**Background**

Inspection crews look at roofs, masts, pipe racks and bridges from the air. They need a small quadcopter that the pilot flies by a live forward picture, while a separate action camera records the survey. It travels by van, gets knocked, and is mended on site.

**Goals**

- A seven-inch FPV inspection quadcopter, about 400 a year.
- Carries a self-powered cube action camera of up to 150 g.
- 22 minutes of flight on a battery, at no more than 320 W.
- Flying mass with battery and camera: aim for 1,240 g.
- Action camera sets by hand from 40° down to 15° up, and pilot's camera from 15° down to 30° up. Neither may reach a propeller.
- Damage at one rotor is mended with hand keys, without disturbing the other three.
- Works cost without the action camera: 600 dollars.

**Constraints**

- Supply: 21.6 V nominal, 25.2 V full, by XT60 plug.
- The structure carries 25 N upward at each rotor.
- Fits a case bay of 460 x 460 x 130 mm with propellers and antennas on.
- Flies in dry weather, 0 to 35 °C.
- Trade spares must fit: motors on four M3 screws on a 19 mm circle; propellers on a 5 mm shaft; flight electronics on a 30.5 mm square, M3; video transmitter on a 20 mm square, M2; pilot's camera 19 mm wide with M2 side threads.
- The action camera has two 3 mm fingers, 3.2 mm apart, for an M5 screw.
- The maker is a small drone firm with a general workshop. Subcontractors nearby offer casting, moulding, composites, printing, sheet work, machining, rubber, finishing and circuit assembly, and the hobby and fastener trades supply stock parts.

# The design

**What 22 minutes asks of the battery**

320 W for 22 minutes is 117 Wh. Keeping a tenth in reserve makes it 130 Wh. Twelve 18650 cells of 3 Ah, six in series and two in parallel, hold 21.6 V x 6 Ah = 129.6 Wh and weigh 576 g with wrap and plugs. A lithium-polymer pack of that mass, at about 150 Wh/kg, holds 86 Wh and, with the same reserve, gives under 15 minutes, so it loses.

The pack is the largest mass, and its shape sets the layout. Upright cells make a block 111 long, 37.5 wide and 68 mm high. Laid across the aircraft they would make it 68 mm wide, and it would overhang the rear propellers, whose blades turn just below the pack's underside. The cells stand upright, on the top deck. Slung underneath, the pack would take the landings.

**Four discs round a narrow body**

The propellers sweep 175 mm. I set the rotors 230 mm apart across and 196 mm along, a diagonal of 302 mm. Neighbouring discs clear each other by 21 mm, and the tips pass 11 mm from the top plate. A square layout of the same diagonal leaves under 6 mm there.

The long video antenna trails aft, rising 11°. Upright, it would reach about 158 mm, and the case bay has 130.

**An arm that comes out alone**

A one-piece cross plate needs fewer screws, but one bent corner scraps it. I use four separate arms between a 3 mm lower plate and a 2.5 mm clamp plate. Two M3 screws hold each root, a key between the roots stops them swivelling, and a slot lets an arm slide out past its stack screw. One shape serves all four corners, since two arms lie the other way up.

The arm is a cantilever of 115 mm from the clamp's edge. At 25 N the stress where it leaves its root is 25 x 110 / (14 x 6² / 6) = 33 MPa, against 240 MPa at yield. Strength is easy; stiffness decides. I want the motor to tilt by less than 1°. With a mean width of 13 mm, 6 mm of aluminium gives 0.6° and 0.8 mm of sag. At 5 mm the tilt is 1.0°.

**Aluminium against carbon**

Woven carbon laminate is the lighter choice. The ten flat pieces hold an estimated 103 cm³, so it would save about 120 g. It also costs several times as much a sheet, and clinch nuts don't hold in it. Aluminium 6061-T6 is at least as stiff at 69 GPa, and one sheet material serves arms, key, plates and camera cheeks. The cost aim decides for aluminium and the mass aim pays. Even carbon would not quite reach 1,240 g.

All ten flat pieces are routed, tumbled and black anodised. At 400 sets a year, blanking tools are not worth their price.

**Thrust and current**

With a 150 g camera and 40 g allowed for leads I expect 1.43 kg, or 3.5 N a rotor in hover. The ideal power for that through a 175 mm disc is 27 W, 108 W for four. If propeller, motor and controller together turn 35% of the electrical power into that, the rotors take about 310 W in hover. The radios and the pilot's camera add about 8 W.

Each rotor is driven directly by a 2807 outrunner of 1,300 rpm/V. That constant gives 0.0073 N m/A, so its rated 0.15 N m takes 20 A. By estimate the propeller then pulls 14 N, and 19 N at 21,500 rpm, where it needs 0.21 N m. That is beyond the rating but inside the 0.30 N m peak, for short bursts. At rated torque each motor draws about 15 A from the pack, and four draw its full 60 A. The firmware must hold the sum there.

We buy the wound stator, magnets and bearings, and turn the base, cap, flux ring and shaft. The shaft runs in two 6 x 12 x 4 ball bearings.

Propellers are consumables, and 1,600 a year leave on new aircraft alone. They are moulded in polycarbonate, two of each hand.

**Two cameras that stay where they are set**

The action camera hinges between three printed fingers. If all four rotors reached 19 N at once, 76 N on 1.43 kg, its 150 g would act 38 mm from the hinge: 0.15 x 53 x 0.038 = 0.30 N m. Four rubbing faces at a 5 mm mean radius and a friction of 0.2 hold 1 N m with 250 N in the M5 screw; 75 N would do, which leaves room for creep. Lugs stop the camera at 45° down, 9 mm from the blades.

The pilot's camera hangs between two 2 mm cheeks tabbed into both decks. Two M2 screws with wave washers hold it. Its 9 g asks for only some thousandths of a newton metre.

**Printed holders, metal under the screws**

The hinge bracket and tail holder have undercuts and slanted seats, which in a mould would need side cores. At 400 a year such moulds, and one more for the nose bumper, would spend the cost aim, so all three are sintered in PA12 powder, which needs no supports.

An M3 screw at 0.6 N m pulls about 1,000 N. Under its button head that is 57 MPa on nylon, which would creep. In the bumper and bracket, flanged aluminium sleeves carry it to the plate instead, at 86 MPa.

**Stack, leads and blades**

The speed controller and flight controller sit on silicone grommets on four M3 screws at 30.5 mm. The frame conducts, so gaps matter: the speed controller's lowest parts are an estimated 1.2 mm above the clamp plate, and its capacitor 1.3 mm. A hard knock could close these gaps, so a self-adhesive polycarbonate film, 0.25 mm thick, covers the plate under both. It overhangs the plate's sides by 1.5 mm, because the motor leads' joints lie just inside them.

Motor leads lie on the arms under tape. Receiver leads run inside the standoffs, away from the tips. The supply leads pass through a window in the top plate on the centre line, and a cable tie relieves their pads. The rear strap holds them to the pack.

**Order of assembly and service**

1. Stick the insulating film to the clamp plate, lay key and clamp plate on the lower plate and start the stack screws loosely.
2. Slide in the arms; add standoffs, bumper and motors.
3. Fit the speed controller with its capacitor and supply leads already soldered, solder the motor leads, then add the flight controller.
4. Add transmitter, tail holder and pilot's camera, and plug every lead.
5. Pass the XT60 up through the window and close the deck.
6. Add bracket, action camera, pack, straps and propellers.

To change an arm, cut its tape, take out four motor screws and two root screws from below, ease the stack screw, and slide the arm out. The motor stays on its leads.

**Check against the brief**

- Seven-inch class, 21.6 V (25.2 V full, under the capacitor's 35 V), XT60 and trade spares: met, with M3 on 19 and 30.5 mm, M2 on 20 mm, a 5 mm shaft and a 20 mm cage for the 19 mm camera.
- 150 g camera: met on hinge friction by calculation, at 1 N m against 0.30. Its 3 mm fingers fit the 3.2 mm gaps.
- 320 W and 22 minutes: to be tested. At 318 W, 117 Wh lasts 22.1 minutes, which leaves almost no margin. Cells give less at 0 °C, so it must be timed there too, and the frame lightened further if it falls short.
- 1,240 g: missed. I estimate 1,370 g with a 133 g camera and before leads, and 1,430 g at the limits. Will the buyer take that, given that 576 g of it is the pack that 22 minutes asks for?
- Camera tilts: met, 45° down to 19° up and 17° down to 35° up (asked: 40° and 15°, 15° and 30°). The pilot's camera stays over 12 mm from the blades.
- 25 N at each rotor: met by calculation, with 33 MPa in the arm, about 44 MPa in the clamp plate, against about 95 MPa in fatigue, and 175 N shared by two root screws that take over 1,000 N each.
- Repair at one rotor: met for an arm or a propeller. Missed for a motor, whose three leads are soldered to the speed controller. Each lead must get a plug on the arm, rated for 20 A and the bursts above it, and the frame must lose as much mass as the plugs add, since the flight time has no room for it. I have yet to choose the plug, to find room and a hold for three on an arm 13 mm wide, where the leads already take 7 mm, and to find where the frame can spare the mass.
- Case bay: met. The aircraft is 409 x 405 mm, and 115 mm high with the camera at full upward tilt, against 460 x 460 x 130 mm.
- Dry weather, 0 to 35 °C: to be tested. The speed controller has no heat sink. I estimate a 50 °C rise at 60 A in fast flight, and on a bench it wants a fan.
- 600 dollars: not costed. One arm shape, aluminium sheet and untooled prints serve it, but every part must be priced before release.

Weak spots that stay open:

- An aluminium arm stays bent after a crash, so the buyer must be asked to carry spares.
- The arm's first mode is near 107 Hz, so the rotors pass it at about 6,400 rpm on the way to a hover near 9,000. The gyro filters must be set on the first sample.
- The rear strap is just under 10 mm from the blade tips.
- The pack hides about a quarter of the satellite receiver's sky, so its fix must be proved in flight.
- There is no main fuse, because a cut in flight drops the aircraft. If a hard knock presses the speed controller's joints down toward the clamp plate, the insulating film alone stands between them and a fire. The board needs rigid plastic stops under it, deeper than its joints.

The model that follows has neither the motor plugs, the lighter frame nor the stops under the speed controller yet, and can't be released until it has them, every part is priced, the tests named above are passed and the buyer has answered on the mass.

design.py (build123d, millimetres) builds the pieces and their assembly, and ends with product, the parts list, where each made piece names the folder of its shop programs. Its other words: bodies: what moves as one, the first standing still; joins: how the copies of a body hold; joints: a tree, each at 0 in the pose drawn; holds_by: the pair that keeps a setting, or hand, or load; flexible: thin and springy; stops: copies that meet at the end of a range; cables: drawn only; order: each copy with the way it comes from, and how far; show: about six seconds of the product at work; in_place: wound, tied or threaded where it sits; yearly: how many are made in a year; spec: the ratings, loads, sizes and flows of such a product; drives: what moves each axis; tools: tool points with their payload; balances: it walks, flies, swims or balances. Part 1 of 2:

FILE: design.py
"""Seven-inch long-range FPV inspection quadcopter. The nose points to -y, the aircraft's left side to +x."""

import math

from build123d import *


# ---------------------------------------------------------------- decks
HEAD_H = 1.65  # ISO 7380 M3 head; the aircraft lands on six of them
FOOT_T = 2.5
LOWER_T, ARM_T, CLAMP_T, TOP_T = 3, 6, 2.5, 3
SHORT_POST = 17.5
LONG_POST = ARM_T + CLAMP_T + SHORT_POST
Z_LOWER = HEAD_H + FOOT_T
Z_FLOOR = Z_LOWER + LOWER_T
Z_ARM_TOP = Z_FLOOR + ARM_T
Z_DECK = Z_ARM_TOP + CLAMP_T
Z_TOP = Z_FLOOR + LONG_POST
Z_ROOF = Z_TOP + TOP_T
M2_HOLE, M3_HOLE, M5_HOLE, PRESS_NUT_HOLE = 2.2, 3.2, 5.2, 4.2
PRINT_GAP = 0.2

# ---------------------------------------------------------------- plan; places are given for the +x side
MOTOR_AT, ARM_ANGLE = (115, 98), 34.5
QUARTERS = [(-1, -1), (1, -1), (1, 1), (-1, 1)]
ROTORS = ["front right", "front left", "rear left", "rear right"]
STACK = 30.5  # standard square of flight stacks
STACK_AT = (STACK / 2, STACK / 2)
NUT_AT, MID_POST_AT = (19, 26.5), (10.5, 36.5)
FRONT_POST_AT, REAR_POST_AT = (15.7, -70.5), (10, 89)
VIDEO_Y, VIDEO_HOLES = 62.5, 20  # standard 20 mm square of video transmitters
SPARE_HOLES = [(10, -10), (10, 10), (14.5, 43)]
TAIL_Y, COUNTERSINK_D = 93.5, 6.8
WINDOW_R = 1.1

# Outlines are corners (x, y, radius), from nose to tail.
NOSE_EDGE = [(10, -83, 4), (19, -76, 5), (20, -68, 8), (17.3, -57, 12)]
LOWER_EDGE = [*NOSE_EDGE, (17.3, -44, 8), (24.5, -31, 4), (24.5, -24, 4), (18.5, -17, 8), (18.5, 17, 8), (24.5, 24, 4), (24, 30, 4), (17.5, 40, 6),
              (17.5, 46, 3), (13, 50, 3), (13, 64, 8), (16.5, 72, 6), (16.5, 80, 6), (14.5, 85, 6), (14.5, TAIL_Y, 3), (6.5, TAIL_Y, 2), (4.5, 88.5, 2)]
NOSE_WINDOW = [(1.2, -80), (5, -80.5), (7.8, -76.5), (7.8, -70), (1.2, -72.5)]
LOWER_WINDOW_PAIRS = [NOSE_WINDOW,
                      [(1.5, -60.5), (10, -59), (10, -52.5), (1.5, -54)],
                      [(1.5, -50.5), (10, -49.5), (2, -37.5)],
                      [(5.3, -5), (8, -4), (8, 3), (5.3, 4)],
                      [(1.8, 9), (5, 9), (10, 17), (10, 22.5), (3, 19.5)],
                      [(1.3, 42), (5, 42), (6.8, 48), (6.8, 57), (1.3, 57)],
                      [(1.3, 59.5), (6.8, 59.5), (6.8, 68), (1.3, 68)]]
LOWER_MIDDLE_WINDOWS = [[(1.5, -8.5), (3.3, -5), (3.3, 3.5), (1.5, 7)], [(3.5, 70.5), (6.3, 73.5), (6.3, 81), (3.5, 84)]]
CLAMP_EDGE = [(20, 17, 8), (23.8, 24, 4), (23.3, 29.5, 4), (14.5, 41, 4), (7.5, 41, 3), (4.5, 38, 3)]  # one quarter
BROW_EDGE = [(17, -74.5, 3), (20, -71.5, 3), (20, -65, 4), (15.5, -58, 6)]
TOP_EDGE = [*BROW_EDGE, (15.5, -28, 8), (18.5, -19, 6), (18.5, 78, 6), (14.5, 85, 6), (14.5, TAIL_Y, 3)]
TOP_WINDOW = [(5, 63), (10, 68), (10, 75), (6.5, 81), (5, 88.5)]  # passes the XT60, and the supply leads behind the pack
TIE_AT, TIE_SLOT, TIE_W, TIE_T, TIE_HEAD = (15.2, 45), (5, 2.2), 2.5, 1, (3.5, 4.5, 4.5)
PAD_EDGE = [(13.5, -27, 3), (17, -18, 5), (17, 29, 3), (6, 32, 3), (6, 49, 3), (17, 52, 3), (17, 77, 5), (13.5, 83, 3), (7, 83, 2), (5.5, 77, 3)]
PAD_T = 1.5

# ---------------------------------------------------------------- arm: x runs out along it from the motor's axis
MOTOR_PCD, ARM_CENTRE_HOLE = 19, 7.5
ROOT_W, NECK_W, TAPE_W, TAPE_T = 14, 11.8, 12, 0.15
ROOT_TAPE_X, NECK_TAPE_X = -109, -29
ARM_EDGE = [(ROOT_TAPE_X + TAPE_W, ROOT_W / 2, 0), (NECK_TAPE_X, NECK_W / 2, 0), (-15, NECK_W / 2, 5), (-7.5, 12, 3.5), (0, 9, 6),
            (7.5, 12, 3.5), (12, 8.8, 6), (21, 5.5, 15)]
GUARD_TIP = (27.5, 0, 2.5)
GUARD_WINDOW = [(8.7, 0, 1.6), (12, -3.4, 2.5), (28.5, 0, 1.6), (12, 3.4, 2.5)]
KEY_SPINE, KEY_WING, KEY_GAP = (3.5, 34), (17, 9), 0.1  # half sizes
KEY_HOLE_D, ROOT_SLOT_W = 8, 3.4
ROOT_EDGE = [(19, 41.5, 5), (8, 41.5, 3), (KEY_SPINE[0] + KEY_GAP, 37, 3), (KEY_SPINE[0] + KEY_GAP, KEY_WING[1] + KEY_GAP, 0),
             (18.5, KEY_WING[1] + KEY_GAP, 2), (19, 17.5, 6), (24, 25.5, 8)]  # in the aircraft's plan

# ---------------------------------------------------------------- standoffs
POST_D, POST_WAIST_D, POST_GRIP, POST_THREAD = 5.5, 4.8, 5, 7.5
# Where a screw passes a printed piece, a flanged metal sleeve takes its preload down to the plate
SLEEVE_D, SLEEVE_FLANGE_D, SLEEVE_FLANGE_T, SLEEVE_PLAY = 5, 7, 0.5, 0.3

# ---------------------------------------------------------------- nose: heights are above the lower plate
CAGE_GAP, CAGE_T, WAVE_WASHER_T = 20, 2, 0.5
PILOT_Y, PILOT_H, PILOT_TILT = -76.8, 13.8, 24
TAB_L, LOWER_TAB_Y, TOP_TAB_Y = 8, -72.5, -67
TAB_PLAY, TAB_END_PLAY, TAB_RELIEF, TAB_LEAD_IN = 0.25, 0.15, 0.8, 0.5  # the sheet is 1.84 to 2.16 thick
SLOT_SHIFT = 0.05  # thick cheeks grow outward from the camera, so most of the play lies there
CAGE_EDGE = [(-81, 0, 0), (-80.3, 9, 3), (-90.3, 15.5, 2.5), (-85.5, 25, 2.5), (-79, LONG_POST, 4), (-59.5, LONG_POST, 1), (-59.5, 22, 2),
             (-66, 17, 4), (-66, 9, 4), (-64.5, 0, 0)]
CAGE_WINDOW = [(-77, 3), (-69, 3), (-69, 8.5), (-77, 8.5)]
BUMPER_WALL, BUMPER_LIP, BUMPER_END_Y = 1.8, 1, -46
BUMPER_BEVEL = (1, 3)
BUMPER_FLOOR_BACK = [(13, -58, 2), (11, -67, 2)]
BUMPER_SPARE_HOLE = (15, -62.5)
BRACKET_T, BRACKET_END_Y = 2.5, -32
RIB_END_Y, RIB_H = -41, 10
HINGE_Y, HINGE_H, ACTION_TILT = -66, 11.3, 10  # the height is above the top plate
FINGER_T, FINGER_GAP, FINGER_R = 3, 3.2, 7.5  # action camera finger mount, M5
FINGER_PITCH = FINGER_T + FINGER_GAP
FORK_HALF = FINGER_PITCH + FINGER_T / 2
FINGER_FRONT = HINGE_Y - BROW_EDGE[0][1]  # the fingers stand flush with the bracket's front
ACTION_STOP, STOP_LUG_W = 45, 2.4  # degrees down, where the camera is still 9 mm from the blades' tips
NUT_BOSS_D, NUT_BOSS_L, HINGE_NUT_H, HINGE_NUT_FLATS = 12.5, 2.4, 2.7, 8
HINGE_NUT_X = FORK_HALF - 1.4
GRIP = 0.08  # a printed seat is so much narrower than what it holds
ACTION_W, ACTION_H, ACTION_R, ACTION_WALL = 54, 53.5, 9.3, 1.5
ACTION_FRONT, ACTION_BACK, ACTION_FOOT = -16, 17, 11
ACTION_LENS_AT, ACTION_COVER, ACTION_COVER_T = (9.5, 46.7), 32.5, 8.3

# ---------------------------------------------------------------- tail: heights are above the lower plate
HOLDER_RING_D, HOLDER_RING_H, HOLDER_WALL = 9, 2.5, (92.5, 95)
EAR_X, EAR_T = 9, 5
EAR_EDGE = [(TAIL_Y + PRINT_GAP, -2.5, 0), (107, -2.5, 3), (120.5, 0.7, 1), (120.5, 6.5, 1), (107, 8.3, 3), (TAIL_Y + PRINT_GAP, 5, 0)]
DIPOLE_AT, DIPOLE_SPAN, ANTENNA_D = (109, 4.3), 138, 4
BARREL_L, DIPOLE_NECK_D, DIPOLE_NECK_L = 24, 3, 6
MAST_H, MAST_ANGLE, MAST_SOCKET, MAST_L = 21, 11, 13, 130
# Each antenna lies in a saddle with play, against a shoulder, and two cable ties draw it tight
SADDLE_R, MAST_SADDLE_L, SEAT_PLAY = 3.2, 27, 2 * PRINT_GAP
MAST_TIES, DIPOLE_TIES = (17.5, 23.5), (-5.5, 5.5)
SHELF_W, SHELF_L, GPS_SIZE = 17, 15.5, 15
WIRE_SLIT, COAX_SLIT, COAX_NOTCH = 1.8, 2.4, (4, 3.5)
GPS_LEAD_AT, GPS_SLIT_H = (5.3, 99), 19
RECEIVER_SIZE, RECEIVER_H = (10.5, 4, 13), 10

# ---------------------------------------------------------------- 2807 motor: heights are above the arm
BEARING_D, BEARING_BORE, BEARING_W, BEARING_GRIP = 12, 6, 4, 0.01
LOWER_BEARING_Z, UPPER_BEARING_Z, SHOULDER_BORE = 3, 10, 10.6
BASE_T, BASE_LOBE_R, BASE_HUB_D, BASE_WEB_R = 4, 3, 15.6, 2.2
TUBE_D, TUBE_TOP = 14, UPPER_BEARING_Z + BEARING_W
STATOR_D, STATOR_Z, STATOR_H, SLOTS, COIL_END = 28, 6.3, 7, 12, 1.6
BELL_D, RING_BORE, RING_Z, RING_H = 33.2, 30.5, 4.5, 11.3  # the ring's wall carries the magnets' flux below the steel's knee
POLES, MAGNET_T, MAGNET_H, MAGNET_ARC = 14, 1, 8, 21
COMB_H, COMB_ARC = 1.2, MAGNET_ARC + 0.3  # the cap's teeth set the magnets' pitch within 0.04 mm
GLUE_GAP, LEAD_IN, RING_EDGE = 0.02, 0.3, 0.2
CAP_Z, CAP_SPIGOT, CAP_BORE = RING_Z + RING_H, 1.6, 28.7
CAP_LIP, CAP_RIM, CAP_H, CAP_HUB_D = 0.9, (31.4, 1.8), 4, 13
SPOKES, SPOKE_W, CAP_WINDOW_R = 6, 2.6, (7.3, 14.2, 1.6)
SHAFT_END, SHAFT_TOP, COLLAR_D, SEAT_D, SEAT_L = 2.25, 33.4, 7.4, 6.03, 3.7
JOURNAL_D = BEARING_BORE - 0.01  # slides in the bearings, so that the bell comes off once its end screw is out
PROP_SHAFT_D, PROP_THREAD_L, END_THREAD_L = 5, 8.4, 6  # M5 propeller shaft
PROP_SEAT_D = PROP_SHAFT_D - 0.03  # a propeller pushes on by hand, and runs true
END_WASHER_T = 0.5
LEAD_D, LEAD_PITCH, SPLICE_END = 2.3, 2.4, -15.5

# ---------------------------------------------------------------- 7 x 3.5 inch propeller
HUB_D, HUB_H, HUB_BORE, BLADES = 13, 7, 5, 3  # the standard bore for an M5 propeller shaft
HUB_DRAFT, HUB_LAND = 1, 2.9  # the land of the bore is reamed, and centres the hub on the shaft
HUB_CORE_D, HUB_CORE_DEPTH, HUB_CORE_R = 1.6, 4.5, 4.5
# The aerofoil has a round nose and a thin tail. Its angle is that of a 3.5 inch helix from radius 34 outward, and eases toward the hub
BLADE_CAMBER, BLADE_TAIL = 0.04, 0.4
# radius, leading edge, trailing edge, height of the chord's middle above the hub's seat, thickness, angle; the first rows blend the root into the hub
BLADE_ROWS = [(3.4, 5.1, -5.1, 3, 5.3, 16), (5.4, 4.7, -4.7, 3, 5.2, 18), (6.5, 4.6, -4.6, 3, 4.4, 19), (7.6, 4.6, -4.6, 3, 3.5, 20), (10, 5, -5, 3, 2.9, 23),
              (15, 6.1, -5.9, 3, 2.5, 26), (26, 8, -7.3, 2.9, 2, 26), (34, 8.7, -7.6, 3, 1.8, 22.5), (42, 9, -7.3, 3.3, 1.6, 18.5), (58, 8.2, -5.8, 3.6, 1.3, 13.7),
              (72, 5.4, -5.2, 3.4, 1.05, 11), (81, 2.2, -5.4, 3.1, 0.85, 10), (85, -0.8, -5.5, 2.7, 0.7, 9.5), (87.5, -3.4, -5.5, 2.3, 0.6, 9.2)]
PROP_ANGLES = [223.5, 312.5, 39, 253.5]

# ---------------------------------------------------------------- stack
BOARD_T, BOARD_HOLE, BOARD_R = 1.6, 4, 3
GROMMET_D, GROMMET_LIP, PRESS_NUT_H = 6, 2.2, 1.5
THIN_NUT_H = 1.5  # the M3 x 30 screws stand 0.7 through the thickest nut of ISO 4035, 1.8
GROMMET_H = BOARD_T + 2 * GROMMET_LIP
Z_GROMMET = Z_DECK + PRESS_NUT_H
Z_ESC = Z_GROMMET + GROMMET_LIP
Z_FC = Z_ESC + GROMMET_H
ESC_FACE, FC_FACE = Z_ESC + BOARD_T, Z_FC + BOARD_T
ESC_W, ESC_L, ESC_TAB = 43, 40, (22, 25)
PHASE_X, PHASE_PITCH, SUPPLY_PAD_AT = 19.5, 3.9, (7, 21.5)
PHASE_HOLE, SUPPLY_HOLE, LEG_HOLE = 1.6, 3.3, 0.8
FC_SIZE, SOCKET_H = 37, 1.6
HARNESS_X, CAMERA_SOCKET_X, VIDEO_SOCKET_X = -3, 6.5, 5
BUZZER_SOCKET_Y, RADIO_SOCKET_Y, GPS_SOCKET_Y = -9, -2, 7
CAPACITOR_D, CAPACITOR_L, CAPACITOR_PAD_AT = 10, 20, (2.5, 22.8)
LEG_D, LEG_BEND = 0.6, 1
# The film overhangs the clamp plate's sides, where the motor leads' joints lie, and leaves the press nuts and standoffs free
FILM_T, FILM_HOLE = 0.25, 7
FILM_EDGE = [(ESC_W / 2, -20.5), (ESC_W / 2, 20.5), (12, 20.5), (12, 32), (6.5, 32), (6.5, 40)]
BUZZER_Y = -51.5

# ---------------------------------------------------------------- battery: 6S2P of upright 18650 cells; heights are above the pad
CELL_D, CAN_D, CELL_L, CELL_ROWS, PACK_Y = 18.4, 18.1, 65, 6, 26.5  # a cell's room, and its can
WRAP_T, WRAP_WAIST_R, PACK_END_T, LINK_T, LINK_W = 0.35, 5, 1.35, 0.15, 8
PACK_H = CELL_L + 2 * (LINK_T + PACK_END_T)
PACK_HALF = CELL_D + WRAP_T
PACK_FRONT = PACK_Y - CELL_ROWS * CELL_D / 2 - WRAP_T
Z_PACK = Z_ROOF + PAD_T
STRAP_W, STRAP_T, FRONT_STRAP_Y, REAR_STRAP_Y = 15, 1.2, -6.5, 67
BUCKLE_H, TAIL_END_X = 30, -12
PLUG_W, PLUG_T, PLUG_PITCH = 15.5, 8.1, 7.2  # XT60
PLUG_Y, PLUG_H, PLUG_TILT, SUPPLY_D = 29.5, 30.5, -7, 4.2
BALANCE_H = 32

ON_BASE = (Align.CENTER, Align.CENTER, Align.MIN)


# ================================================================ helpers
def outline(corners, radius=0):
    """A face through corners (x, y) or (x, y, radius)."""
    with BuildSketch() as face:
        Polygon(*[corner[:2] for corner in corners], align=None)
        corners = [(*corner, radius)[:3] for corner in corners]
        for size in sorted({r for _, _, r in corners if r}):
            fillet(face.vertices().filter_by(lambda v: any(r == size and math.dist((x, y), (v.X, v.Y)) < 1e-4 for x, y, r in corners)), size)
    return face.sketch


def across(corners):
    """The same corners on the other side of the centre line."""
    return [(-x, *rest) for x, *rest in reversed(corners)]


def whole(half):
    return [*half, *across(half)]


def pair(place):
    return [(side * place[0], place[1]) for side in (-1, 1)]


def four(place):
    return [(sx * place[0], sy * place[1]) for sx, sy in QUARTERS]


def at(places, z):
    return [Location((x, y, z)) for x, y in places]


def up_from(places, z):
    """Screws that go in from below."""
    return [Location((x, y, z), (180, 0, 0)) for x, y in places]


def on_arm(x, y, *rest):
    """A point of the rear left quarter, in the arm's own coordinates."""
    p = Vector(x - MOTOR_AT[0], y - MOTOR_AT[1]).rotate(Axis.Z, -ARM_ANGLE)
    return (p.X, p.Y, *rest)


def off_arm(x, y):
    """A point of the arm, in the rear left quarter's plan."""
    p = Vector(x, y).rotate(Axis.Z, ARM_ANGLE)
    return (MOTOR_AT[0] + p.X, MOTOR_AT[1] + p.Y)


def turned(profile):
    """The section (radius, z) of a round piece, in the XZ plane."""
    return Plane.XZ * outline(profile)


VIDEO_SCREWS = [(x, VIDEO_Y + y) for x, y in four((VIDEO_HOLES / 2, VIDEO_HOLES / 2))]
FRONT_MID_POSTS, REAR_MID_POSTS = four(MID_POST_AT)[:2], four(MID_POST_AT)[2:]
BRACKET_SCREWS = pair(FRONT_POST_AT) + FRONT_MID_POSTS
CAGE_X = (CAGE_GAP + CAGE_T) / 2
SLOT_X = CAGE_X + SLOT_SHIFT
ROW_Y = [PACK_Y + (row - (CELL_ROWS - 1) / 2) * CELL_D for row in range(CELL_ROWS)]


# ================================================================ frame
def tab_slot():
    """Takes a tab of the cage from the thickest sheet; the cutter runs out sideways at its four corners."""
    width, length = CAGE_T + TAB_PLAY, TAB_L + TAB_END_PLAY
    with BuildSketch() as slot:
        Rectangle(width, length - 4 * TAB_RELIEF)
        with GridLocations(0, length - 2 * TAB_RELIEF, 1, 2):
            SlotCenterToCenter(width, 2 * TAB_RELIEF)
    return slot.sketch


def make_lower_plate():
    slot = tab_slot()
    with BuildPart() as plate:
        with BuildSketch():
            add(outline(whole(LOWER_EDGE)))
            add([outline(window, WINDOW_R) for window in [*LOWER_WINDOW_PAIRS, *map(across, LOWER_WINDOW_PAIRS), *map(whole, LOWER_MIDDLE_WINDOWS)]], mode=Mode.SUBTRACT)
            with Locations(*pair((SLOT_X, LOWER_TAB_Y))):
                add(slot, mode=Mode.SUBTRACT)
        extrude(amount=LOWER_T)
        with Locations(*four(STACK_AT), *four(NUT_AT), *four(MID_POST_AT), *pair(FRONT_POST_AT), *pair(REAR_POST_AT)):
            Hole(M3_HOLE / 2)
        with Locations(*VIDEO_SCREWS, *[place for hole in SPARE_HOLES for place in pair(hole)]):
            Hole(M2_HOLE / 2)
    return plate.part


def make_clamp_plate():
    front = [(x, -y, r) for x, y, r in reversed(CLAMP_EDGE)]
    with BuildPart() as plate:
        extrude(outline(whole([*front, *CLAMP_EDGE])), amount=CLAMP_T)
        with Locations(*four(MID_POST_AT)):
            Hole(M3_HOLE / 2)
        with Locations(*four(NUT_AT), *four(STACK_AT)):
            Hole(PRESS_NUT_HOLE / 2)
    return plate.part


def make_top_plate():
    slot = tab_slot()
    with BuildPart() as plate:
        with BuildSketch():
            add(outline(whole(TOP_EDGE)))
            add(outline(whole(TOP_WINDOW), 2), mode=Mode.SUBTRACT)
            with Locations(*pair(TIE_AT)):
                SlotOverall(*TIE_SLOT, rotation=90, mode=Mode.SUBTRACT)
            with Locations(*pair((SLOT_X, TOP_TAB_Y))):
                add(slot, mode=Mode.SUBTRACT)
        extrude(amount=TOP_T)
        with Locations(*pair(FRONT_POST_AT), *FRONT_MID_POSTS, *pair(REAR_POST_AT)):
            Hole(M3_HOLE / 2)
        with Locations(*[(x, y, TOP_T) for x, y in REAR_MID_POSTS]):  # flush under the pack
            CounterSinkHole(M3_HOLE / 2, COUNTERSINK_D / 2, counter_sink_angle=90)
    return plate.part


def make_arm():
    """One shape for all four; two of them lie the other way up."""
    inner = [(ROOT_TAPE_X, ROOT_W / 2, 0), *ARM_EDGE]
    outer = [(x, -y, r) for x, y, r in inner]
    slot_x, slot_y = on_arm(*STACK_AT)
    with BuildPart() as arm:
        with BuildSketch() as plan:
            add(outline([*outer, GUARD_TIP, *reversed(inner), *[on_arm(*corner) for corner in ROOT_EDGE]]))
            # the open slot lets one arm slide out past the stack screw
            with Locations((slot_x - 10, slot_y)):
                SlotCenterToCenter(20, ROOT_SLOT_W, mode=Mode.SUBTRACT)
            for side, radius in ((1, 1.5), (-1, 0.6)):
                fillet(plan.vertices().filter_by(lambda v: abs(v.Y - slot_y - side * ROOT_SLOT_W / 2) < 0.01).sort_by(Axis.X)[0], radius)
            add(outline(GUARD_WINDOW), mode=Mode.SUBTRACT)
        extrude(amount=ARM_T)
        Hole(ARM_CENTRE_HOLE / 2)
        with PolarLocations(MOTOR_PCD / 2, 4, start_angle=45):
            Hole(M3_HOLE / 2)
        with Locations(on_arm(*NUT_AT), on_arm(*MID_POST_AT)):
            Hole(M3_HOLE / 2)
    return arm.part


def make_arm_key():
    """Lies between the four roots and keeps them from swivelling"""
    rear = [(*KEY_WING, 2), (KEY_SPINE[0], KEY_WING[1], 1.6), (*KEY_SPINE, 2)]
    front = [(x, -y, r) for x, y, r in reversed(rear)]
    with BuildPart() as key:
        extrude(outline(whole([*front, *rear])), amount=ARM_T)
        Hole(KEY_HOLE_D / 2)
    return key.part


def make_cage_side():
    """Lies flat: x is the aircraft's y, and y its height above the lower plate."""
    with BuildPart() as side:
        with BuildSketch() as plan:
            add(outline(CAGE_EDGE))
            for middle, root, length in ((LOWER_TAB_Y, 0, -LOWER_T + 0.2), (TOP_TAB_Y, LONG_POST, TOP_T - 0.2)):
                with Locations((middle, root + length / 2)):
                    Rectangle(TAB_L, abs(length))
                # reliefs let the shoulders beside each tab lie flat on the plate
                with Locations(*[(middle + way * (TAB_L / 2 + WINDOW_R), root) for way in (-1, 1)]):
                    Circle(WINDOW_R, mode=Mode.SUBTRACT)
            corners = plan.vertices().group_by(Axis.Y)
            chamfer(corners[0] + corners[-1], TAB_LEAD_IN)
            add(outline(CAGE_WINDOW, 1.5), mode=Mode.SUBTRACT)
        extrude(amount=CAGE_T)
        tips = side.edges().filter_by(Axis.X).group_by(Axis.Y)
        chamfer(tips[0] + tips[-1], TAB_LEAD_IN)  # the tabs lead in across their thickness too
        with Locations((PILOT_Y, PILOT_H)):
            Hole(M2_HOLE / 2)
    return side.part


def post_profile(length):
    """Two knurled ends and a slimmer waist."""
    end, waist = POST_D / 2, POST_WAIST_D / 2
    lower = [(end - LEAD_IN, 0), (end, LEAD_IN), (end, POST_GRIP), (waist, POST_GRIP + 1)]
    return [*lower, *[(r, length - z) for r, z in reversed(lower)]]


def make_post(length):
    with BuildPart() as post:
        revolve(turned([(0, 0), *post_profile(length), (0, length)]), Axis.Z)
        Hole(2.5 / 2)
        with Locations(Location((0, 0, length)), Location((0, 0, 0), (180, 0, 0))):
            Hole(3 / 2, depth=POST_THREAD)
    return post.part


def make_long_standoff():
    return make_post(LONG_POST)


def make_short_standoff():
    return make_post(SHORT_POST)


def make_nose_bumper():
    """A shoe under the lower plate's nose; z = 0 is the plate's underside."""
    nose = outline(whole([*NOSE_EDGE, (NOSE_EDGE[-1][0], BUMPER_END_Y + 5, 0)]))
    with BuildPart() as bumper:
        with BuildSketch(Plane.XY.offset(-FOOT_T)):
            add(nose)
            offset(amount=PRINT_GAP + BUMPER_WALL)
        extrude(amount=FOOT_T + LOWER_T + BUMPER_LIP)
        top = bumper.faces().sort_by(Axis.Z)[-1]
        chamfer(top.edges(), *BUMPER_BEVEL, reference=top)
        with BuildSketch():
            add(nose)
            offset(amount=PRINT_GAP)
        extrude(amount=LOWER_T + BUMPER_LIP, mode=Mode.SUBTRACT)
        split(bisect_by=Plane.XZ.offset(-BUMPER_END_Y), keep=Keep.TOP)
        with BuildSketch():
            add(outline(whole([*reversed(BUMPER_FLOOR_BACK), (NOSE_EDGE[-1][0], BUMPER_END_Y + 1, 0)])))
            for window in (NOSE_WINDOW, across(NOSE_WINDOW)):
                add(outline(window, WINDOW_R))
        extrude(amount=-FOOT_T, mode=Mode.SUBTRACT)
        with Locations(*up_from(pair(FRONT_POST_AT), -FOOT_T)):  # the sleeves' flanges lie flush
            CounterBoreHole((SLEEVE_D + SLEEVE_PLAY) / 2, SLEEVE_FLANGE_D / 2 + PRINT_GAP, SLEEVE_FLANGE_T, depth=FOOT_T)
        with Locations(*pair(BUMPER_SPARE_HOLE)):
            Hole(M2_HOLE / 2)
    return bumper.part


def stop_lug():
    """What the flank of the camera's finger meets when it tips forward; the hinge is the origin"""
    flank = Vector(-FINGER_R, 0).rotate(Axis.Z, ACTION_STOP)
    tip = flank + Vector(-1, 1 / math.tan(math.radians(ACTION_STOP))) * (FINGER_FRONT + flank.X)
    foot = 1 - HINGE_H
    with BuildSketch() as lug:
        Polygon((flank.X, flank.Y), (tip.X, tip.Y), (tip.X + 1, foot), (flank.X + 2, foot), align=None)
        Circle(FINGER_R + PRINT_GAP, mode=Mode.SUBTRACT)
    return lug.sketch


def make_hinge_bracket():
    """Three fingers for the action camera; z = 0 is the top plate's upper face."""
    lug, hinge = stop_lug(), Location((HINGE_Y, HINGE_H))
    ahead, seat = FINGER_FRONT - FINGER_R, (HINGE_NUT_FLATS - GRIP) / 2
    with BuildPart() as bracket:
        extrude(outline(whole([*BROW_EDGE, (BROW_EDGE[-1][0], BRACKET_END_Y, 4)])), amount=BRACKET_T)
        with BuildSketch(*[Plane.YZ.offset(k * FINGER_PITCH - FINGER_T / 2) for k in (-1, 0, 1)]):
            with Locations(hinge * Pos(-ahead / 2, 0)):
                SlotCenterToCenter(ahead, 2 * FINGER_R)
                Rectangle(FINGER_FRONT + FINGER_R, HINGE_H - 1, align=(Align.CENTER, Align.MAX))
            # a rib leads each finger's load back to the rear screws
            Polygon((HINGE_Y, 1), (RIB_END_Y, 1), (RIB_END_Y, BRACKET_T), (HINGE_Y + FINGER_R, RIB_H), (HINGE_Y, RIB_H), align=None)
        extrude(amount=FINGER_T)
        with BuildSketch(Plane.YZ):  # the lugs stand on the middle finger, and leave the outer ones free to clamp
            with Locations(hinge):
                add(lug)
        extrude(amount=FINGER_T / 2 + STOP_LUG_W, both=True)
        with BuildSketch(Plane.YZ.offset(FORK_HALF)):
            with Locations(hinge):
                Circle(NUT_BOSS_D / 2)
        extrude(amount=NUT_BOSS_L, taper=15)
        # the thin M5 nut is pushed down a slot into a tight seat, behind a wall that keeps it in when the screw is out
        with BuildSketch(Plane.YZ.offset(HINGE_NUT_X)):
            with Locations(hinge):
                RegularPolygon(seat, 6, major_radius=False, rotation=90)
                Polygon(*whole([(seat, 0), (seat, seat / 2), (seat + LEAD_IN, seat), (seat + LEAD_IN, FINGER_R + 1)]), align=None)
        extrude(amount=HINGE_NUT_H + PRINT_GAP, mode=Mode.SUBTRACT)
        with Locations(Location((0, HINGE_Y, HINGE_H), (0, 90, 0))):
            Cylinder((M5_HOLE + PRINT_GAP) / 2, 2 * (FORK_HALF + NUT_BOSS_L), mode=Mode.SUBTRACT)
        with Locations(*BRACKET_SCREWS):
            Hole((SLEEVE_D + SLEEVE_PLAY) / 2)
    return bracket.part


# In both, z runs along the antenna, and y points out of its saddle.
MAST = Location((0, HOLDER_WALL[1], MAST_H), (MAST_ANGLE - 90, 0, 0))
DIPOLE = Location((0, *DIPOLE_AT), (90, 90, 0))
ANTENNA_TIES = [*[MAST * Pos(0, 0, z) for z in MAST_TIES], *[DIPOLE * Pos(0, 0, z) for z in DIPOLE_TIES]]


def open_seat(d, play):
    """A notch that opens toward +y; a rod of that diameter about the origin lies on its floor."""
    with BuildSketch() as seat:
        with Locations((0, play / 2)):
            Circle((d + play) / 2)
            Rectangle(d + play, EAR_T, align=(Align.CENTER, Align.MIN))
    return seat.sketch


def make_tail_holder():
    """Is pushed over the rear standoffs, and carries both receivers and both antennas; z = 0 is the lower plate's upper face."""
    front, back = HOLDER_WALL
    post_x, post_y = REAR_POST_AT
    barrel_seat, wire_slit, neck_seat = open_seat(ANTENNA_D, SEAT_PLAY), open_seat(WIRE_SLIT, 0), open_seat(DIPOLE_NECK_D + SEAT_PLAY, 0)
    with BuildPart() as holder:
        with BuildSketch(Plane.XY, Plane.XY.offset(LONG_POST - HOLDER_RING_H)):
            with Locations(*pair(REAR_POST_AT)):
                Circle(HOLDER_RING_D / 2)
                Rectangle(HOLDER_RING_D - 2, back - post_y, align=(Align.CENTER, Align.MIN))
        extrude(amount=HOLDER_RING_H)
        with Locations((0, (front + back) / 2, 0)):
            Box(2 * post_x + HOLDER_RING_D - 2, back - front, LONG_POST, align=ON_BASE)
        with BuildSketch(Plane.YZ.offset(EAR_X), Plane.YZ.offset(-EAR_X - EAR_T)):
            add(outline(EAR_EDGE))
        extrude(amount=EAR_T)
        # the T antenna's barrel drops into a saddle between the ears; their outer walls pass only its wires, and a notch takes its neck
        with BuildSketch(Plane(DIPOLE)):
            Circle(SADDLE_R)
            split(bisect_by=Plane.XZ)
        extrude(amount=EAR_X, both=True)
        extrude(Plane(DIPOLE) * barrel_seat, amount=BARREL_L / 2 + SEAT_PLAY, both=True, mode=Mode.SUBTRACT)
        extrude(Plane(DIPOLE) * wire_slit, amount=EAR_X + EAR_T, both=True, mode=Mode.SUBTRACT)
        extrude(Plane.XZ * Pos(0, DIPOLE_AT[1], -DIPOLE_AT[0]) * neck_seat, amount=DIPOLE_NECK_L, mode=Mode.SUBTRACT)
        with Locations((0, TAIL_Y + PRINT_GAP + SHELF_L / 2, LONG_POST - 0.5)):
            Box(SHELF_W, SHELF_L, TOP_T + 0.5, align=ON_BASE)
        # the video antenna stands on the wall, in a socket that runs on as a grooved saddle, where the ties bear on the bare stem
        with Locations(MAST * Pos(0, 0, -1)):
            Cylinder(ANTENNA_D, MAST_SADDLE_L + 1, align=ON_BASE)
        with BuildSketch(Plane(MAST * Rot(0, -90, 0))):
            Polygon((MAST_SOCKET + 2, 0), (MAST_SADDLE_L + 1, 0), (MAST_SADDLE_L + 1, ANTENNA_D + 1), (MAST_SOCKET - 1, ANTENNA_D + 1), align=None)
        extrude(amount=ANTENNA_D + 1, both=True, mode=Mode.SUBTRACT)
        with BuildSketch(*[Plane(MAST).offset(z) for z in MAST_TIES]):
            Circle(ANTENNA_D + PRINT_GAP)
            Circle(SADDLE_R, mode=Mode.SUBTRACT)
        extrude(amount=TIE_W / 2 + PRINT_GAP, both=True, mode=Mode.SUBTRACT)
        with Locations(MAST * Pos(0, SEAT_PLAY / 2, 0)):
            Cylinder((ANTENNA_D + SEAT_PLAY) / 2, MAST_SADDLE_L, align=ON_BASE, mode=Mode.SUBTRACT)
            Box(COAX_SLIT, ANTENNA_D - SEAT_PLAY, 3 * (back - front), mode=Mode.SUBTRACT)
        with Locations((0, back, 0)):
            Box(COAX_NOTCH[0], 3 * (back - front), COAX_NOTCH[1], align=ON_BASE, mode=Mode.SUBTRACT)
        # the satellite receiver's lead is laid into a slit, which leads it in between the standoffs and is shut by the top plate
        with Locations((GPS_LEAD_AT[0], front, GPS_SLIT_H)):
            Box(WIRE_SLIT, GPS_LEAD_AT[1] + 2.5 - front, LONG_POST, align=(Align.CENTER, Align.MIN, Align.MIN), mode=Mode.SUBTRACT)
        with Locations(*pair(REAR_POST_AT)):
            Hole((POST_D - GRIP) / 2)
        with Locations(*[(x, y, z) for x, y in pair(REAR_POST_AT) for z in (0, LONG_POST - HOLDER_RING_H)]):
            Cone(POST_D / 2 + LEAD_IN, POST_D / 2 - LEAD_IN, 2 * LEAD_IN, align=ON_BASE, mode=Mode.SUBTRACT)
    return holder.part


def make_battery_pad():
    """Grips the pack; its waist leaves two screws and the cable tie free, and its rear notch the supply leads"""
    with BuildPart() as pad:
        extrude(outline(whole(PAD_EDGE)), amount=PAD_T)
    return pad.part


# ================================================================ motor; z = 0 is the arm's upper face
def base_bore():
    """Two bearing seats with a shoulder between them, from the top down."""
    seat, shoulder = (BEARING_D - BEARING_GRIP) / 2, SHOULDER_BORE / 2
    return [(seat + LEAD_IN, TUBE_TOP), (seat, TUBE_TOP - LEAD_IN), (seat, UPPER_BEARING_Z), (shoulder, UPPER_BEARING_Z),
            (shoulder, LOWER_BEARING_Z + BEARING_W), (seat, LOWER_BEARING_Z + BEARING_W), (seat, LEAD_IN), (seat + LEAD_IN, 0)]


def base_tube():
    """The stator's seat and the shoulder that it stops on, from the top down."""
    seat = TUBE_D / 2 - GLUE_GAP
    return [(seat - LEAD_IN, TUBE_TOP), (seat, TUBE_TOP - LEAD_IN), (seat, STATOR_Z), (BASE_HUB_D / 2, STATOR_Z), (BASE_HUB_D / 2, BASE_T)]


def base_foot():
    """Four lobes, open between them for air and the leads."""
    with BuildSketch() as foot:
        Circle(BASE_HUB_D / 2 + 0.3)
        with PolarLocations(MOTOR_PCD / 2, 4, start_angle=45):
            Circle(BASE_LOBE_R)
        fillet(foot.vertices().filter_by(lambda v: abs(math.hypot(v.X, v.Y) - BASE_HUB_D / 2 - 0.3) < 0.01 and abs(v.Y) > 0.01), BASE_WEB_R)
    return foot.sketch


def make_motor_base():
    with BuildPart() as base:
        extrude(base_foot(), amount=BASE_T)
        revolve(turned([(0, TUBE_TOP), *base_tube(), (0, BASE_T)]), Axis.Z)
        revolve(turned([(0, TUBE_TOP), *base_bore(), (0, 0)]), Axis.Z, mode=Mode.SUBTRACT)
        with PolarLocations(MOTOR_PCD / 2, 4, start_angle=45):
            Hole(3 / 2)  # M3 on the standard 19 mm circle
    return base.part


def cap_top():
    """From the propeller's seat out and down to the lip; z = 0 lies on the flux ring."""
    return [(CAP_HUB_D / 2, CAP_H), (CAP_HUB_D / 2 + 1, CAP_H - 1), (CAP_RIM[0] / 2, CAP_RIM[1]), (BELL_D / 2, CAP_LIP), (BELL_D / 2, 0)]


def cap_window():
    """The opening between two spokes, about the x axis."""
    inner, outer, corner = CAP_WINDOW_R
    half = math.radians(180 / SPOKES)
    apex = SPOKE_W / 2 / math.sin(half)
    with BuildSketch() as window:
        Circle(outer)
        Circle(inner, mode=Mode.SUBTRACT)
        Polygon((apex, 0), (apex + outer, -outer * math.tan(half)), (apex + outer, outer * math.tan(half)), align=None, mode=Mode.INTERSECT)
        fillet(window.vertices().filter_by(lambda v: abs(v.Y) > 0.01), corner)
    return window.sketch


def magnet_notch():
    """The room for one magnet's end between two teeth of the comb, about the x axis, from outside in and out again."""
    slope = math.tan(math.radians(COMB_ARC / 2))
    outside, inside = BELL_D / 2 + 1, CAP_BORE / 2 - 2.5
    return [(outside, outside * slope), (inside, inside * slope), (inside, -inside * slope), (outside, -outside * slope)]


def make_bell_cap():
    """Its spigot ends in a comb that spaces the magnets. The bonded bell is spun, and balanced with epoxy putty in the free band under them."""
    spigot, bore, end = RING_BORE / 2 - GLUE_GAP, BEARING_BORE / 2, -CAP_SPIGOT - COMB_H
    with BuildPart() as cap:
        revolve(turned([(bore, CAP_H), *cap_top(), (spigot, 0), (spigot, end + LEAD_IN), (spigot - LEAD_IN, end), (CAP_BORE / 2, end),
                        (CAP_BORE / 2, 0), (bore + LEAD_IN, 0), (bore, LEAD_IN)]), Axis.Z)
        with BuildSketch(Plane.XY.offset(end)):
            with PolarLocations(0, POLES):
                Polygon(*magnet_notch(), align=None)
        extrude(amount=COMB_H, mode=Mode.SUBTRACT)
        window = cap_window()
        with BuildSketch():
            with PolarLocations(0, SPOKES):
                add(window)
        extrude(amount=CAP_H, mode=Mode.SUBTRACT)
    return cap.part


def make_flux_ring():
    with BuildPart() as ring:
        Cylinder(BELL_D / 2, RING_H, align=ON_BASE)
        Hole(RING_BORE / 2)
        chamfer(ring.edges().filter_by(GeomType.CIRCLE), RING_EDGE)
    return ring.part


def shaft_profile():
    """Thread and propeller seat, cap seat, collar and journal, from the top down."""
    prop, seat, collar, journal = PROP_SHAFT_D / 2, SEAT_D / 2, COLLAR_D / 2, JOURNAL_D / 2
    return [(prop - 0.6, SHAFT_TOP), (prop, SHAFT_TOP - 0.6), (prop, CAP_Z + SEAT_L), (seat - LEAD_IN, CAP_Z + SEAT_L), (seat, CAP_Z + SEAT_L - LEAD_IN),
            (seat, CAP_Z), (collar, CAP_Z), (collar, TUBE_TOP), (journal, TUBE_TOP), (journal, SHAFT_END + LEAD_IN), (journal - LEAD_IN, SHAFT_END)]


def make_motor_shaft():
    with BuildPart() as shaft:
        revolve(turned([(0, SHAFT_TOP), *shaft_profile(), (0, SHAFT_END)]), Axis.Z)
        with BuildSketch(Plane.XY.offset(CAP_Z + SEAT_L)):
            Circle(PROP_SHAFT_D)
            Circle(PROP_SEAT_D / 2, mode=Mode.SUBTRACT)
        extrude(amount=SHAFT_TOP - PROP_THREAD_L - CAP_Z - SEAT_L, mode=Mode.SUBTRACT)
        with Locations((0, 0, SHAFT_END)):
            Cylinder(3 / 2, END_THREAD_L, align=ON_BASE, mode=Mode.SUBTRACT)
            Cylinder(2.5 / 2, END_THREAD_L + 1.5, align=ON_BASE, mode=Mode.SUBTRACT)
    return shaft.part


TOOTH_W, YOKE_D, SHOE_T = 2.8, 17.2, 1  # teeth and yoke carry the magnets' flux without saturating


def make_stator():
    """35 laminations of 0.2 mm, twelve teeth."""
    with BuildPart() as stator:
        with BuildSketch(Plane.XY.offset(STATOR_Z)):
            Circle(STATOR_D / 2)
            Circle(STATOR_D / 2 - SHOE_T, mode=Mode.SUBTRACT)
            with PolarLocations(STATOR_D / 2, SLOTS, start_angle=180 / SLOTS):
                Rectangle(4, 1.6, mode=Mode.SUBTRACT)
            with PolarLocations((YOKE_D + STATOR_D) / 4 - 0.5, SLOTS):
                Rectangle((STATOR_D - YOKE_D) / 2, TOOTH_W)
            Circle(YOKE_D / 2)
            Circle(TUBE_D / 2, mode=Mode.SUBTRACT)
        extrude(amount=STATOR_H)
    return stator.part


def make_coil():
    """Enamelled copper round the tooth that lies along x."""
    middle = STATOR_Z + STATOR_H / 2
    with BuildPart() as coil:
        for radius, width, end in ((YOKE_D / 2 + 0.2, 4.1, 1.1), (STATOR_D / 2 - SHOE_T - 0.5, 6, COIL_END)):
            with BuildSketch(Plane.YZ.offset(radius)):
                with Locations((0, middle)):
                    RectangleRounded(width, STATOR_H + 2 * end, end + 0.4)
        loft()
        with Locations((STATOR_D / 2, 0, middle)):
            Box(STATOR_D, TOOTH_W, STATOR_H, mode=Mode.SUBTRACT)
    return coil.part


def make_lead_splice():
    """The sleeve in which the winding's three ends meet their leads."""
    with BuildPart() as splice:
        with BuildSketch(Plane.YZ.offset(SPLICE_END)):
            with Locations((0, 0.1 + (LEAD_D + 0.5) / 2)):
                SlotOverall(3 * LEAD_PITCH + 0.2, LEAD_D + 0.5)
        extrude(amount=6)
        with Locations((-11.5, 0, 2)):
            Box(2, 2.4, STATOR_Z - COIL_END - 2, align=ON_BASE)
    return splice.part


def make_magnet():
    outer = RING_BORE / 2 - GLUE_GAP
    top = CAP_Z - CAP_SPIGOT
    with BuildPart() as magnet:
        revolve(turned([(outer - MAGNET_T, top - MAGNET_H), (outer, top - MAGNET_H), (outer, top), (outer - MAGNET_T, top)]), Axis.Z, MAGNET_ARC)
    return magnet.part


def make_ring(outer, bore, height):
    with BuildPart() as ring:
        Cylinder(outer / 2, height, align=ON_BASE)
        Hole(bore / 2)
    return ring.part


def make_o_ring():
    with BuildPart() as ring:
        Torus(BEARING_BORE / 2 + 0.5, 0.5)
    return ring.part


# ================================================================ propellers; hand 1 turns anticlockwise from above
def camber(row, hand, share):
    """The point of a blade's middle surface at that share of the chord from the leading edge."""
    radius, lead, trail, height, _, angle = row
    rise = math.tan(math.radians(angle)) * (0.5 - share) + 4 * BLADE_CAMBER * share * (1 - share)
    return Vector(radius, hand * (lead + (trail - lead) * share), height + (lead - trail) * rise)


def blade_rows(count=32):
    """The rows along one smooth curve for each size, at steps that grow gently from the root, so that the loft doesn't bulge."""
    radii = [row[0] for row in BLADE_ROWS]
    curves = [Edge.make_spline([Vector(row[0], row[k]) for row in BLADE_ROWS], parameters=radii).geom_adaptor() for k in range(1, 6)]
    steps = [radii[0] + (radii[-1] - radii[0]) * (0.2 * u + 2 * u ** 2 - 1.2 * u ** 3) for u in (k / (count - 1) for k in range(count))]
    return [(radius, *[curve.Value(radius).Y() for curve in curves]) for radius in steps]

def blade_section(row, hand):
    """A cambered aerofoil, thickest at a third of its chord: from the tail along the back, round the nose and along the face."""
    steps = [k / 6 for k in range(-6, 7)]
    half = [u * (1.3 * (row[4] - 0.6 * BLADE_TAIL) * (1 - u * u) + BLADE_TAIL / 2) for u in steps]
    points = [camber(row, hand, u * u) - Vector(0, 0, h) for u, h in zip(steps, half)]
    return Face(Wire([Edge.make_spline(points, parameters=steps), Edge.make_line(points[-1], points[0])]))


def make_propeller(hand):
    rim, bore = HUB_D / 2, HUB_BORE / 2
    lean, ease = (height * math.tan(math.radians(HUB_DRAFT)) for height in (HUB_H, HUB_H - HUB_LAND))
    with BuildPart() as blade:
        loft([blade_section(row, hand) for row in blade_rows()])
    with BuildPart() as propeller:
        revolve(turned([(bore + ease + LEAD_IN, 0), (rim, 0), (rim - lean, HUB_H), (bore, HUB_H), (bore, HUB_H - HUB_LAND), (bore + ease, LEAD_IN)]), Axis.Z)
        with PolarLocations(0, BLADES):
            add(blade.part)
        with PolarLocations(HUB_CORE_R, 2 * BLADES, start_angle=90 / BLADES):  # a solid rib stays behind each blade
            Cone(HUB_CORE_D / 2, HUB_CORE_D / 2 - 0.1, HUB_CORE_DEPTH, align=ON_BASE, mode=Mode.SUBTRACT)
    return propeller.part


def make_anticlockwise_propeller():
    return make_propeller(1)


def make_clockwise_propeller():
    return make_propeller(-1)


# ================================================================ stack
ESC_EDGE = [(ESC_W / 2, -ESC_L / 2, BOARD_R), (ESC_W / 2, ESC_L / 2, BOARD_R), (ESC_TAB[0] / 2, ESC_L / 2, 1.5), (ESC_TAB[0] / 2, ESC_TAB[1], 1.5)]
FC_EDGE = [(FC_SIZE / 2, -FC_SIZE / 2, BOARD_R), (FC_SIZE / 2, FC_SIZE / 2, BOARD_R)]


def make_board(edge):
    with BuildPart() as board:
        extrude(outline(whole(edge)), amount=BOARD_T)
        with Locations(*four(STACK_AT)):
            Hole(BOARD_HOLE / 2)
    return board.part


def make_speed_controller():
    """Plated holes take the twelve motor leads, the two supply leads and the capacitor's legs."""
    with BuildPart() as board:
        add(make_board(ESC_EDGE))
        with GridLocations(2 * PHASE_X, PHASE_PITCH, 2, 6):
            Hole(PHASE_HOLE / 2)
        with Locations(*pair(SUPPLY_PAD_AT)):
            Hole(SUPPLY_HOLE / 2)
        with Locations(*pair(CAPACITOR_PAD_AT)):
            Hole(LEG_HOLE / 2)
    return board.part


def make_flight_controller():
    return make_board(FC_EDGE)


def make_insulating_film():
    """Lies on the clamp plate, and keeps the speed controller's joints and the capacitor from touching it"""
    with BuildPart() as film:
        extrude(outline(whole(FILM_EDGE), 1), amount=FILM_T)
        with Locations(*four(STACK_AT)):
            Hole(FILM_HOLE / 2)
    return film.part


def make_grommet():
    with BuildPart() as grommet:
        Cylinder(GROMMET_D / 2, GROMMET_H, align=ON_BASE)
        with BuildSketch(Plane.XY.offset(GROMMET_LIP)):
            Circle(GROMMET_D)
            Circle(BOARD_HOLE / 2, mode=Mode.SUBTRACT)
        extrude(amount=BOARD_T, mode=Mode.SUBTRACT)
        Hole(3.1 / 2)
    return grommet.part


def make_capacitor():
    """Stands against the edge of the speed controller; its legs are bent over that edge and down into the board."""
    reach, drop = ESC_TAB[1] - CAPACITOR_PAD_AT[1], LEG_BEND + BOARD_T + 0.5
    with BuildPart() as can:
        Cylinder(CAPACITOR_D / 2, CAPACITOR_L, align=ON_BASE)
        fillet(can.edges().filter_by(GeomType.CIRCLE), 0.6)
        with Locations((0, 0, 2.5)):
            Torus(CAPACITOR_D / 2 + 0.3, 0.7, mode=Mode.SUBTRACT)
        for x, _ in pair(CAPACITOR_PAD_AT):
            with BuildLine(Plane.YZ.offset(x)) as leg:
                FilletPolyline((0, 1), (0, -reach), (drop, -reach), radius=LEG_BEND)
            with BuildSketch(Plane.XY.offset(1)):
                with Locations((x, 0)):
                    Circle(LEG_D / 2)
            sweep(path=leg.line)
    return can.part


# ================================================================ cameras: each about its hinge, looking along -y
ACTION_MIDDLE = ACTION_FOOT + ACTION_H / 2
ACTION_FACE = Plane.XZ.offset(-ACTION_FRONT)


def make_action_camera():
    with BuildPart() as housing:
        with BuildSketch(ACTION_FACE):
            with Locations((0, ACTION_MIDDLE)):
                RectangleRounded(ACTION_W, ACTION_H, ACTION_R)
        extrude(amount=ACTION_FRONT - ACTION_BACK)
        fillet(housing.edges().filter_by(Plane.XZ).filter_by(lambda e: e.bounding_box().size.Y < 0.01), 2)
        with BuildSketch(ACTION_FACE.offset(-ACTION_WALL)):
            with Locations((0, ACTION_MIDDLE)):
                RectangleRounded(ACTION_W - 2 * ACTION_WALL, ACTION_H - 2 * ACTION_WALL, ACTION_R - ACTION_WALL)
        extrude(amount=ACTION_FRONT - ACTION_BACK + 2 * ACTION_WALL, mode=Mode.SUBTRACT)
        with BuildSketch(ACTION_FACE):
            with Locations(ACTION_LENS_AT):
                Circle(9)
        extrude(amount=-ACTION_WALL, mode=Mode.SUBTRACT)
        with BuildSketch(ACTION_FACE):  # mode button
            with Locations((-15.7, 38.3)):
                RectangleRounded(12, 12, 3)
        extrude(amount=0.9, taper=20)
        with BuildSketch(Plane.XY.offset(ACTION_FOOT + ACTION_H)):  # shutter button
            with Locations((-9, 0)):
                RectangleRounded(13, 13, 3)
        extrude(amount=0.8, taper=20)
        with BuildSketch(Plane.YZ.offset(-ACTION_W / 2)):  # microphone drain
            with Locations((1, 29.3), (1, 32.5)):
                SlotOverall(7, 1.6)
        extrude(amount=1, mode=Mode.SUBTRACT)
        with BuildSketch(Plane.XZ.offset(-ACTION_BACK)):  # cooling grooves in the back
            with Locations((0, ACTION_MIDDLE)):
                with GridLocations(0, 4, 1, 9):
                    SlotOverall(36, 1.6)
        extrude(amount=0.7, mode=Mode.SUBTRACT)
        with BuildSketch(*[Plane.YZ.offset(k * FINGER_PITCH / 2 - FINGER_T / 2) for k in (-1, 1)]):
            Circle(FINGER_R)
            Rectangle(2 * FINGER_R, ACTION_FOOT + 0.5, align=(Align.CENTER, Align.MIN))
            Circle(M5_HOLE / 2, mode=Mode.SUBTRACT)
        extrude(amount=FINGER_T)
    return housing.part


def make_lens_cover():
    with BuildPart() as cover:
        with BuildSketch(ACTION_FACE):
            with Locations(ACTION_LENS_AT):
                RectangleRounded(ACTION_COVER, ACTION_COVER, 8.5)
        extrude(amount=ACTION_COVER_T)
        fillet(cover.edges().group_by(Axis.Y)[0], 0.7)
        with BuildSketch(ACTION_FACE.offset(ACTION_COVER_T)):
            with Locations(ACTION_LENS_AT):
                RectangleRounded(ACTION_COVER - 4, ACTION_COVER - 4, 6.5)
        extrude(amount=-0.8, taper=40, mode=Mode.SUBTRACT)
        with BuildSketch(ACTION_FACE):
            with Locations(ACTION_LENS_AT):
                Circle(8.75)
        extrude(amount=ACTION_COVER_T, mode=Mode.SUBTRACT)
    return cover.part


def make_action_lens():
    """Lens barrel with its sensor board; z runs forward from the housing's face."""
    front = ACTION_COVER_T - 1.2
    with BuildPart() as lens:
        revolve(turned([(0, -14), (6, -14), (6, -6), (8.75, -3), (8.75, front), (6.8, front), (6.3, front - 1.5), (0, front - 1.5)]), Axis.Z)
        with Locations((0, 0, front - 8.4)):
            Sphere(8.7, arc_size1=50, align=None)
        with Locations((0, 0, front + 0.3)):
            Cylinder(2, 0.8, mode=Mode.SUBTRACT)
        with Locations((0, 0, -15.5)):
            Box(20, 20, 1.5, align=ON_BASE)
    return lens.part


def make_action_works():
    """Front frame with two heat-sink arms, and the main board on them"""
    inside = ACTION_FRONT + ACTION_WALL
    with BuildPart() as works:
        with BuildSketch(ACTION_FACE.offset(-ACTION_WALL)):
            with Locations((0, ACTION_MIDDLE)):
                RectangleRounded(ACTION_W - 5, ACTION_H - 5, ACTION_R - 2)
            with Locations(ACTION_LENS_AT):
                Circle(9, mode=Mode.SUBTRACT)
        extrude(amount=-1.5)
        with Locations(*[(x, inside + 12, ACTION_FOOT + 5) for x in (-11, 11)]):
            Box(11, 23, 2.5, align=ON_BASE)
        with Locations((0, inside + 15, ACTION_FOOT + 7.5)):
            Box(44, 24, 3, align=ON_BASE)
    return works.part


def make_action_pack():
    """The camera's built-in store of charge"""
    with BuildPart() as pack:
        with Locations((0, ACTION_BACK - ACTION_WALL - 5.5, ACTION_MIDDLE + 4)):
            Box(40, 11, 34)
        fillet(pack.edges().filter_by(Axis.X), 3)
    return pack.part


PILOT_W, PILOT_FRONT, PILOT_FACETS, PILOT_SEAM, PILOT_BACK = 19, 2, 2.5, 4, 10.5


def make_pilot_camera():
    with BuildPart() as camera:
        with BuildSketch(Plane.XZ.offset(PILOT_FRONT)):  # eight facets run up to the lens
            Rectangle(PILOT_W, PILOT_W)
        extrude(amount=PILOT_FACETS, taper=40)
        with BuildSketch(Plane.XZ.offset(PILOT_FRONT)):
            RegularPolygon(PILOT_W, 4)
        extrude(amount=PILOT_FACETS, taper=65, mode=Mode.INTERSECT)
        with BuildSketch(Plane.XZ.offset(PILOT_FRONT)):
            Rectangle(PILOT_W, PILOT_W)
        extrude(amount=-PILOT_FRONT - PILOT_BACK)
        with BuildSketch(Plane.XZ.offset(-PILOT_SEAM)):  # the seam of the back cover
            Rectangle(PILOT_W + 1, PILOT_W + 1)
            Rectangle(PILOT_W - 0.8, PILOT_W - 0.8, mode=Mode.SUBTRACT)
        extrude(amount=-0.5, mode=Mode.SUBTRACT)
        with Locations(Rot(0, 90, 0)):
            Cylinder(1.9, CAGE_GAP)
        with Locations(*[Location((side * CAGE_GAP / 2, 0, 0), (0, side * 90, 0)) for side in (-1, 1)]):
            Hole(2 / 2, depth=4)
    return camera.part


def make_pilot_lens():
    """z runs forward from the camera's hinge."""
    with BuildPart() as lens:
        revolve(turned([(0, 4.5), (5.5, 4.5), (5.5, 6), (6.3, 6.5), (6.3, 10), (6, 10.3), (4.6, 10.3), (4.3, 8.8), (0, 8.8)]), Axis.Z)
        with Locations((0, 0, 1.9)):
            Sphere(8, arc_size1=58, align=None)
    return lens.part


# ================================================================ radios
VIDEO_SIZE, VIDEO_FOOT, VIDEO_H = 26, 3, 9


def make_video_transmitter():
    with BuildPart() as unit:
        with BuildSketch(Plane.XY.offset(VIDEO_FOOT)):
            RectangleRounded(VIDEO_SIZE, VIDEO_SIZE, 3)
        extrude(amount=VIDEO_H - VIDEO_FOOT)
        with Locations((0, 0, VIDEO_H)):
            with GridLocations(3, 0, 7, 1):
                Box(1.6, VIDEO_SIZE, 4, mode=Mode.SUBTRACT)
        with GridLocations(VIDEO_HOLES, VIDEO_HOLES, 2, 2):
            Cylinder(2.2, VIDEO_FOOT, align=ON_BASE)
            Cylinder(2 / 2, 4.5, align=ON_BASE, mode=Mode.SUBTRACT)
    return unit.part


def make_video_antenna():
    head = [(3, MAST_L - 24), (3.5, MAST_L - 19), (7.7, MAST_L - 18, 2.5), (7.7, MAST_L, 4), (0, MAST_L)]
    with BuildPart() as antenna:
        revolve(turned([(0, 0), (ANTENNA_D / 2, 0), (ANTENNA_D / 2, MAST_L - 25), *head]), Axis.Z)
    return antenna.part


def make_t_antenna():
    """Its lead leaves by a neck in the middle of the barrel."""
    tip, barrel = DIPOLE_SPAN / 2, BARREL_L / 2
    half = [(ANTENNA_D / 2, barrel, 0.4), (0.6, barrel), (0.6, tip - 11), (1.7, tip - 10), (1.7, tip, 1.2), (0, tip)]
    with BuildPart() as antenna:
        revolve(turned([*[(r, -z, *rest) for r, z, *rest in reversed(half)], *half]), Axis.Z)
        with Locations(Rot(0, -90, 0)):
            Cylinder(DIPOLE_NECK_D / 2, DIPOLE_NECK_L, align=ON_BASE)
    return antenna.part


def make_antenna_tie():
    """Round the back of a saddle, and over the antenna that lies in it"""
    rod = ANTENNA_D / 2
    over = outline([(-SADDLE_R, 0, 0), (SADDLE_R, 0, 0), (0, rod * SADDLE_R / math.sqrt(SADDLE_R ** 2 - rod ** 2), rod)])
    with BuildSketch() as inside:
        Circle(SADDLE_R)
        split(bisect_by=Plane.XZ)
        add(over)
    with BuildPart() as tie:
        with BuildSketch():
            add(inside.sketch)
            offset(amount=TIE_T)
            add(inside.sketch, mode=Mode.SUBTRACT)
        extrude(amount=TIE_W / 2, both=True)
        with Locations(Location((0, rod + TIE_T / 4, 0), 90)):
            Box(*TIE_HEAD, align=(Align.MIN, Align.CENTER, Align.CENTER))
    return tie.part


def make_radio_receiver():
    with BuildPart() as receiver:
        Box(*RECEIVER_SIZE, align=(Align.CENTER, Align.MAX, Align.CENTER))
        fillet(receiver.edges().filter_by(Axis.Z), 1)
    return receiver.part


def make_satellite_receiver():
    with BuildPart() as receiver:
        Box(GPS_SIZE, GPS_SIZE, 2.5, align=ON_BASE)
        with BuildSketch(Plane.XY.offset(2.5)):
            RectangleRounded(GPS_SIZE - 1, GPS_SIZE - 1, 2)
        extrude(amount=2.5)
    return receiver.part


def make_buzzer():
    with BuildPart() as buzzer:
        Cylinder(4.5, 5.5, align=ON_BASE)
        with Locations((0, 0, 5.5)):
            Hole(1, depth=1)
    return buzzer.part


# ================================================================ battery; z = 0 is the pad's upper face
LEAD_BOOT_Y, LEAD_RISE = PACK_FRONT - 5, (6.4, -0.4)
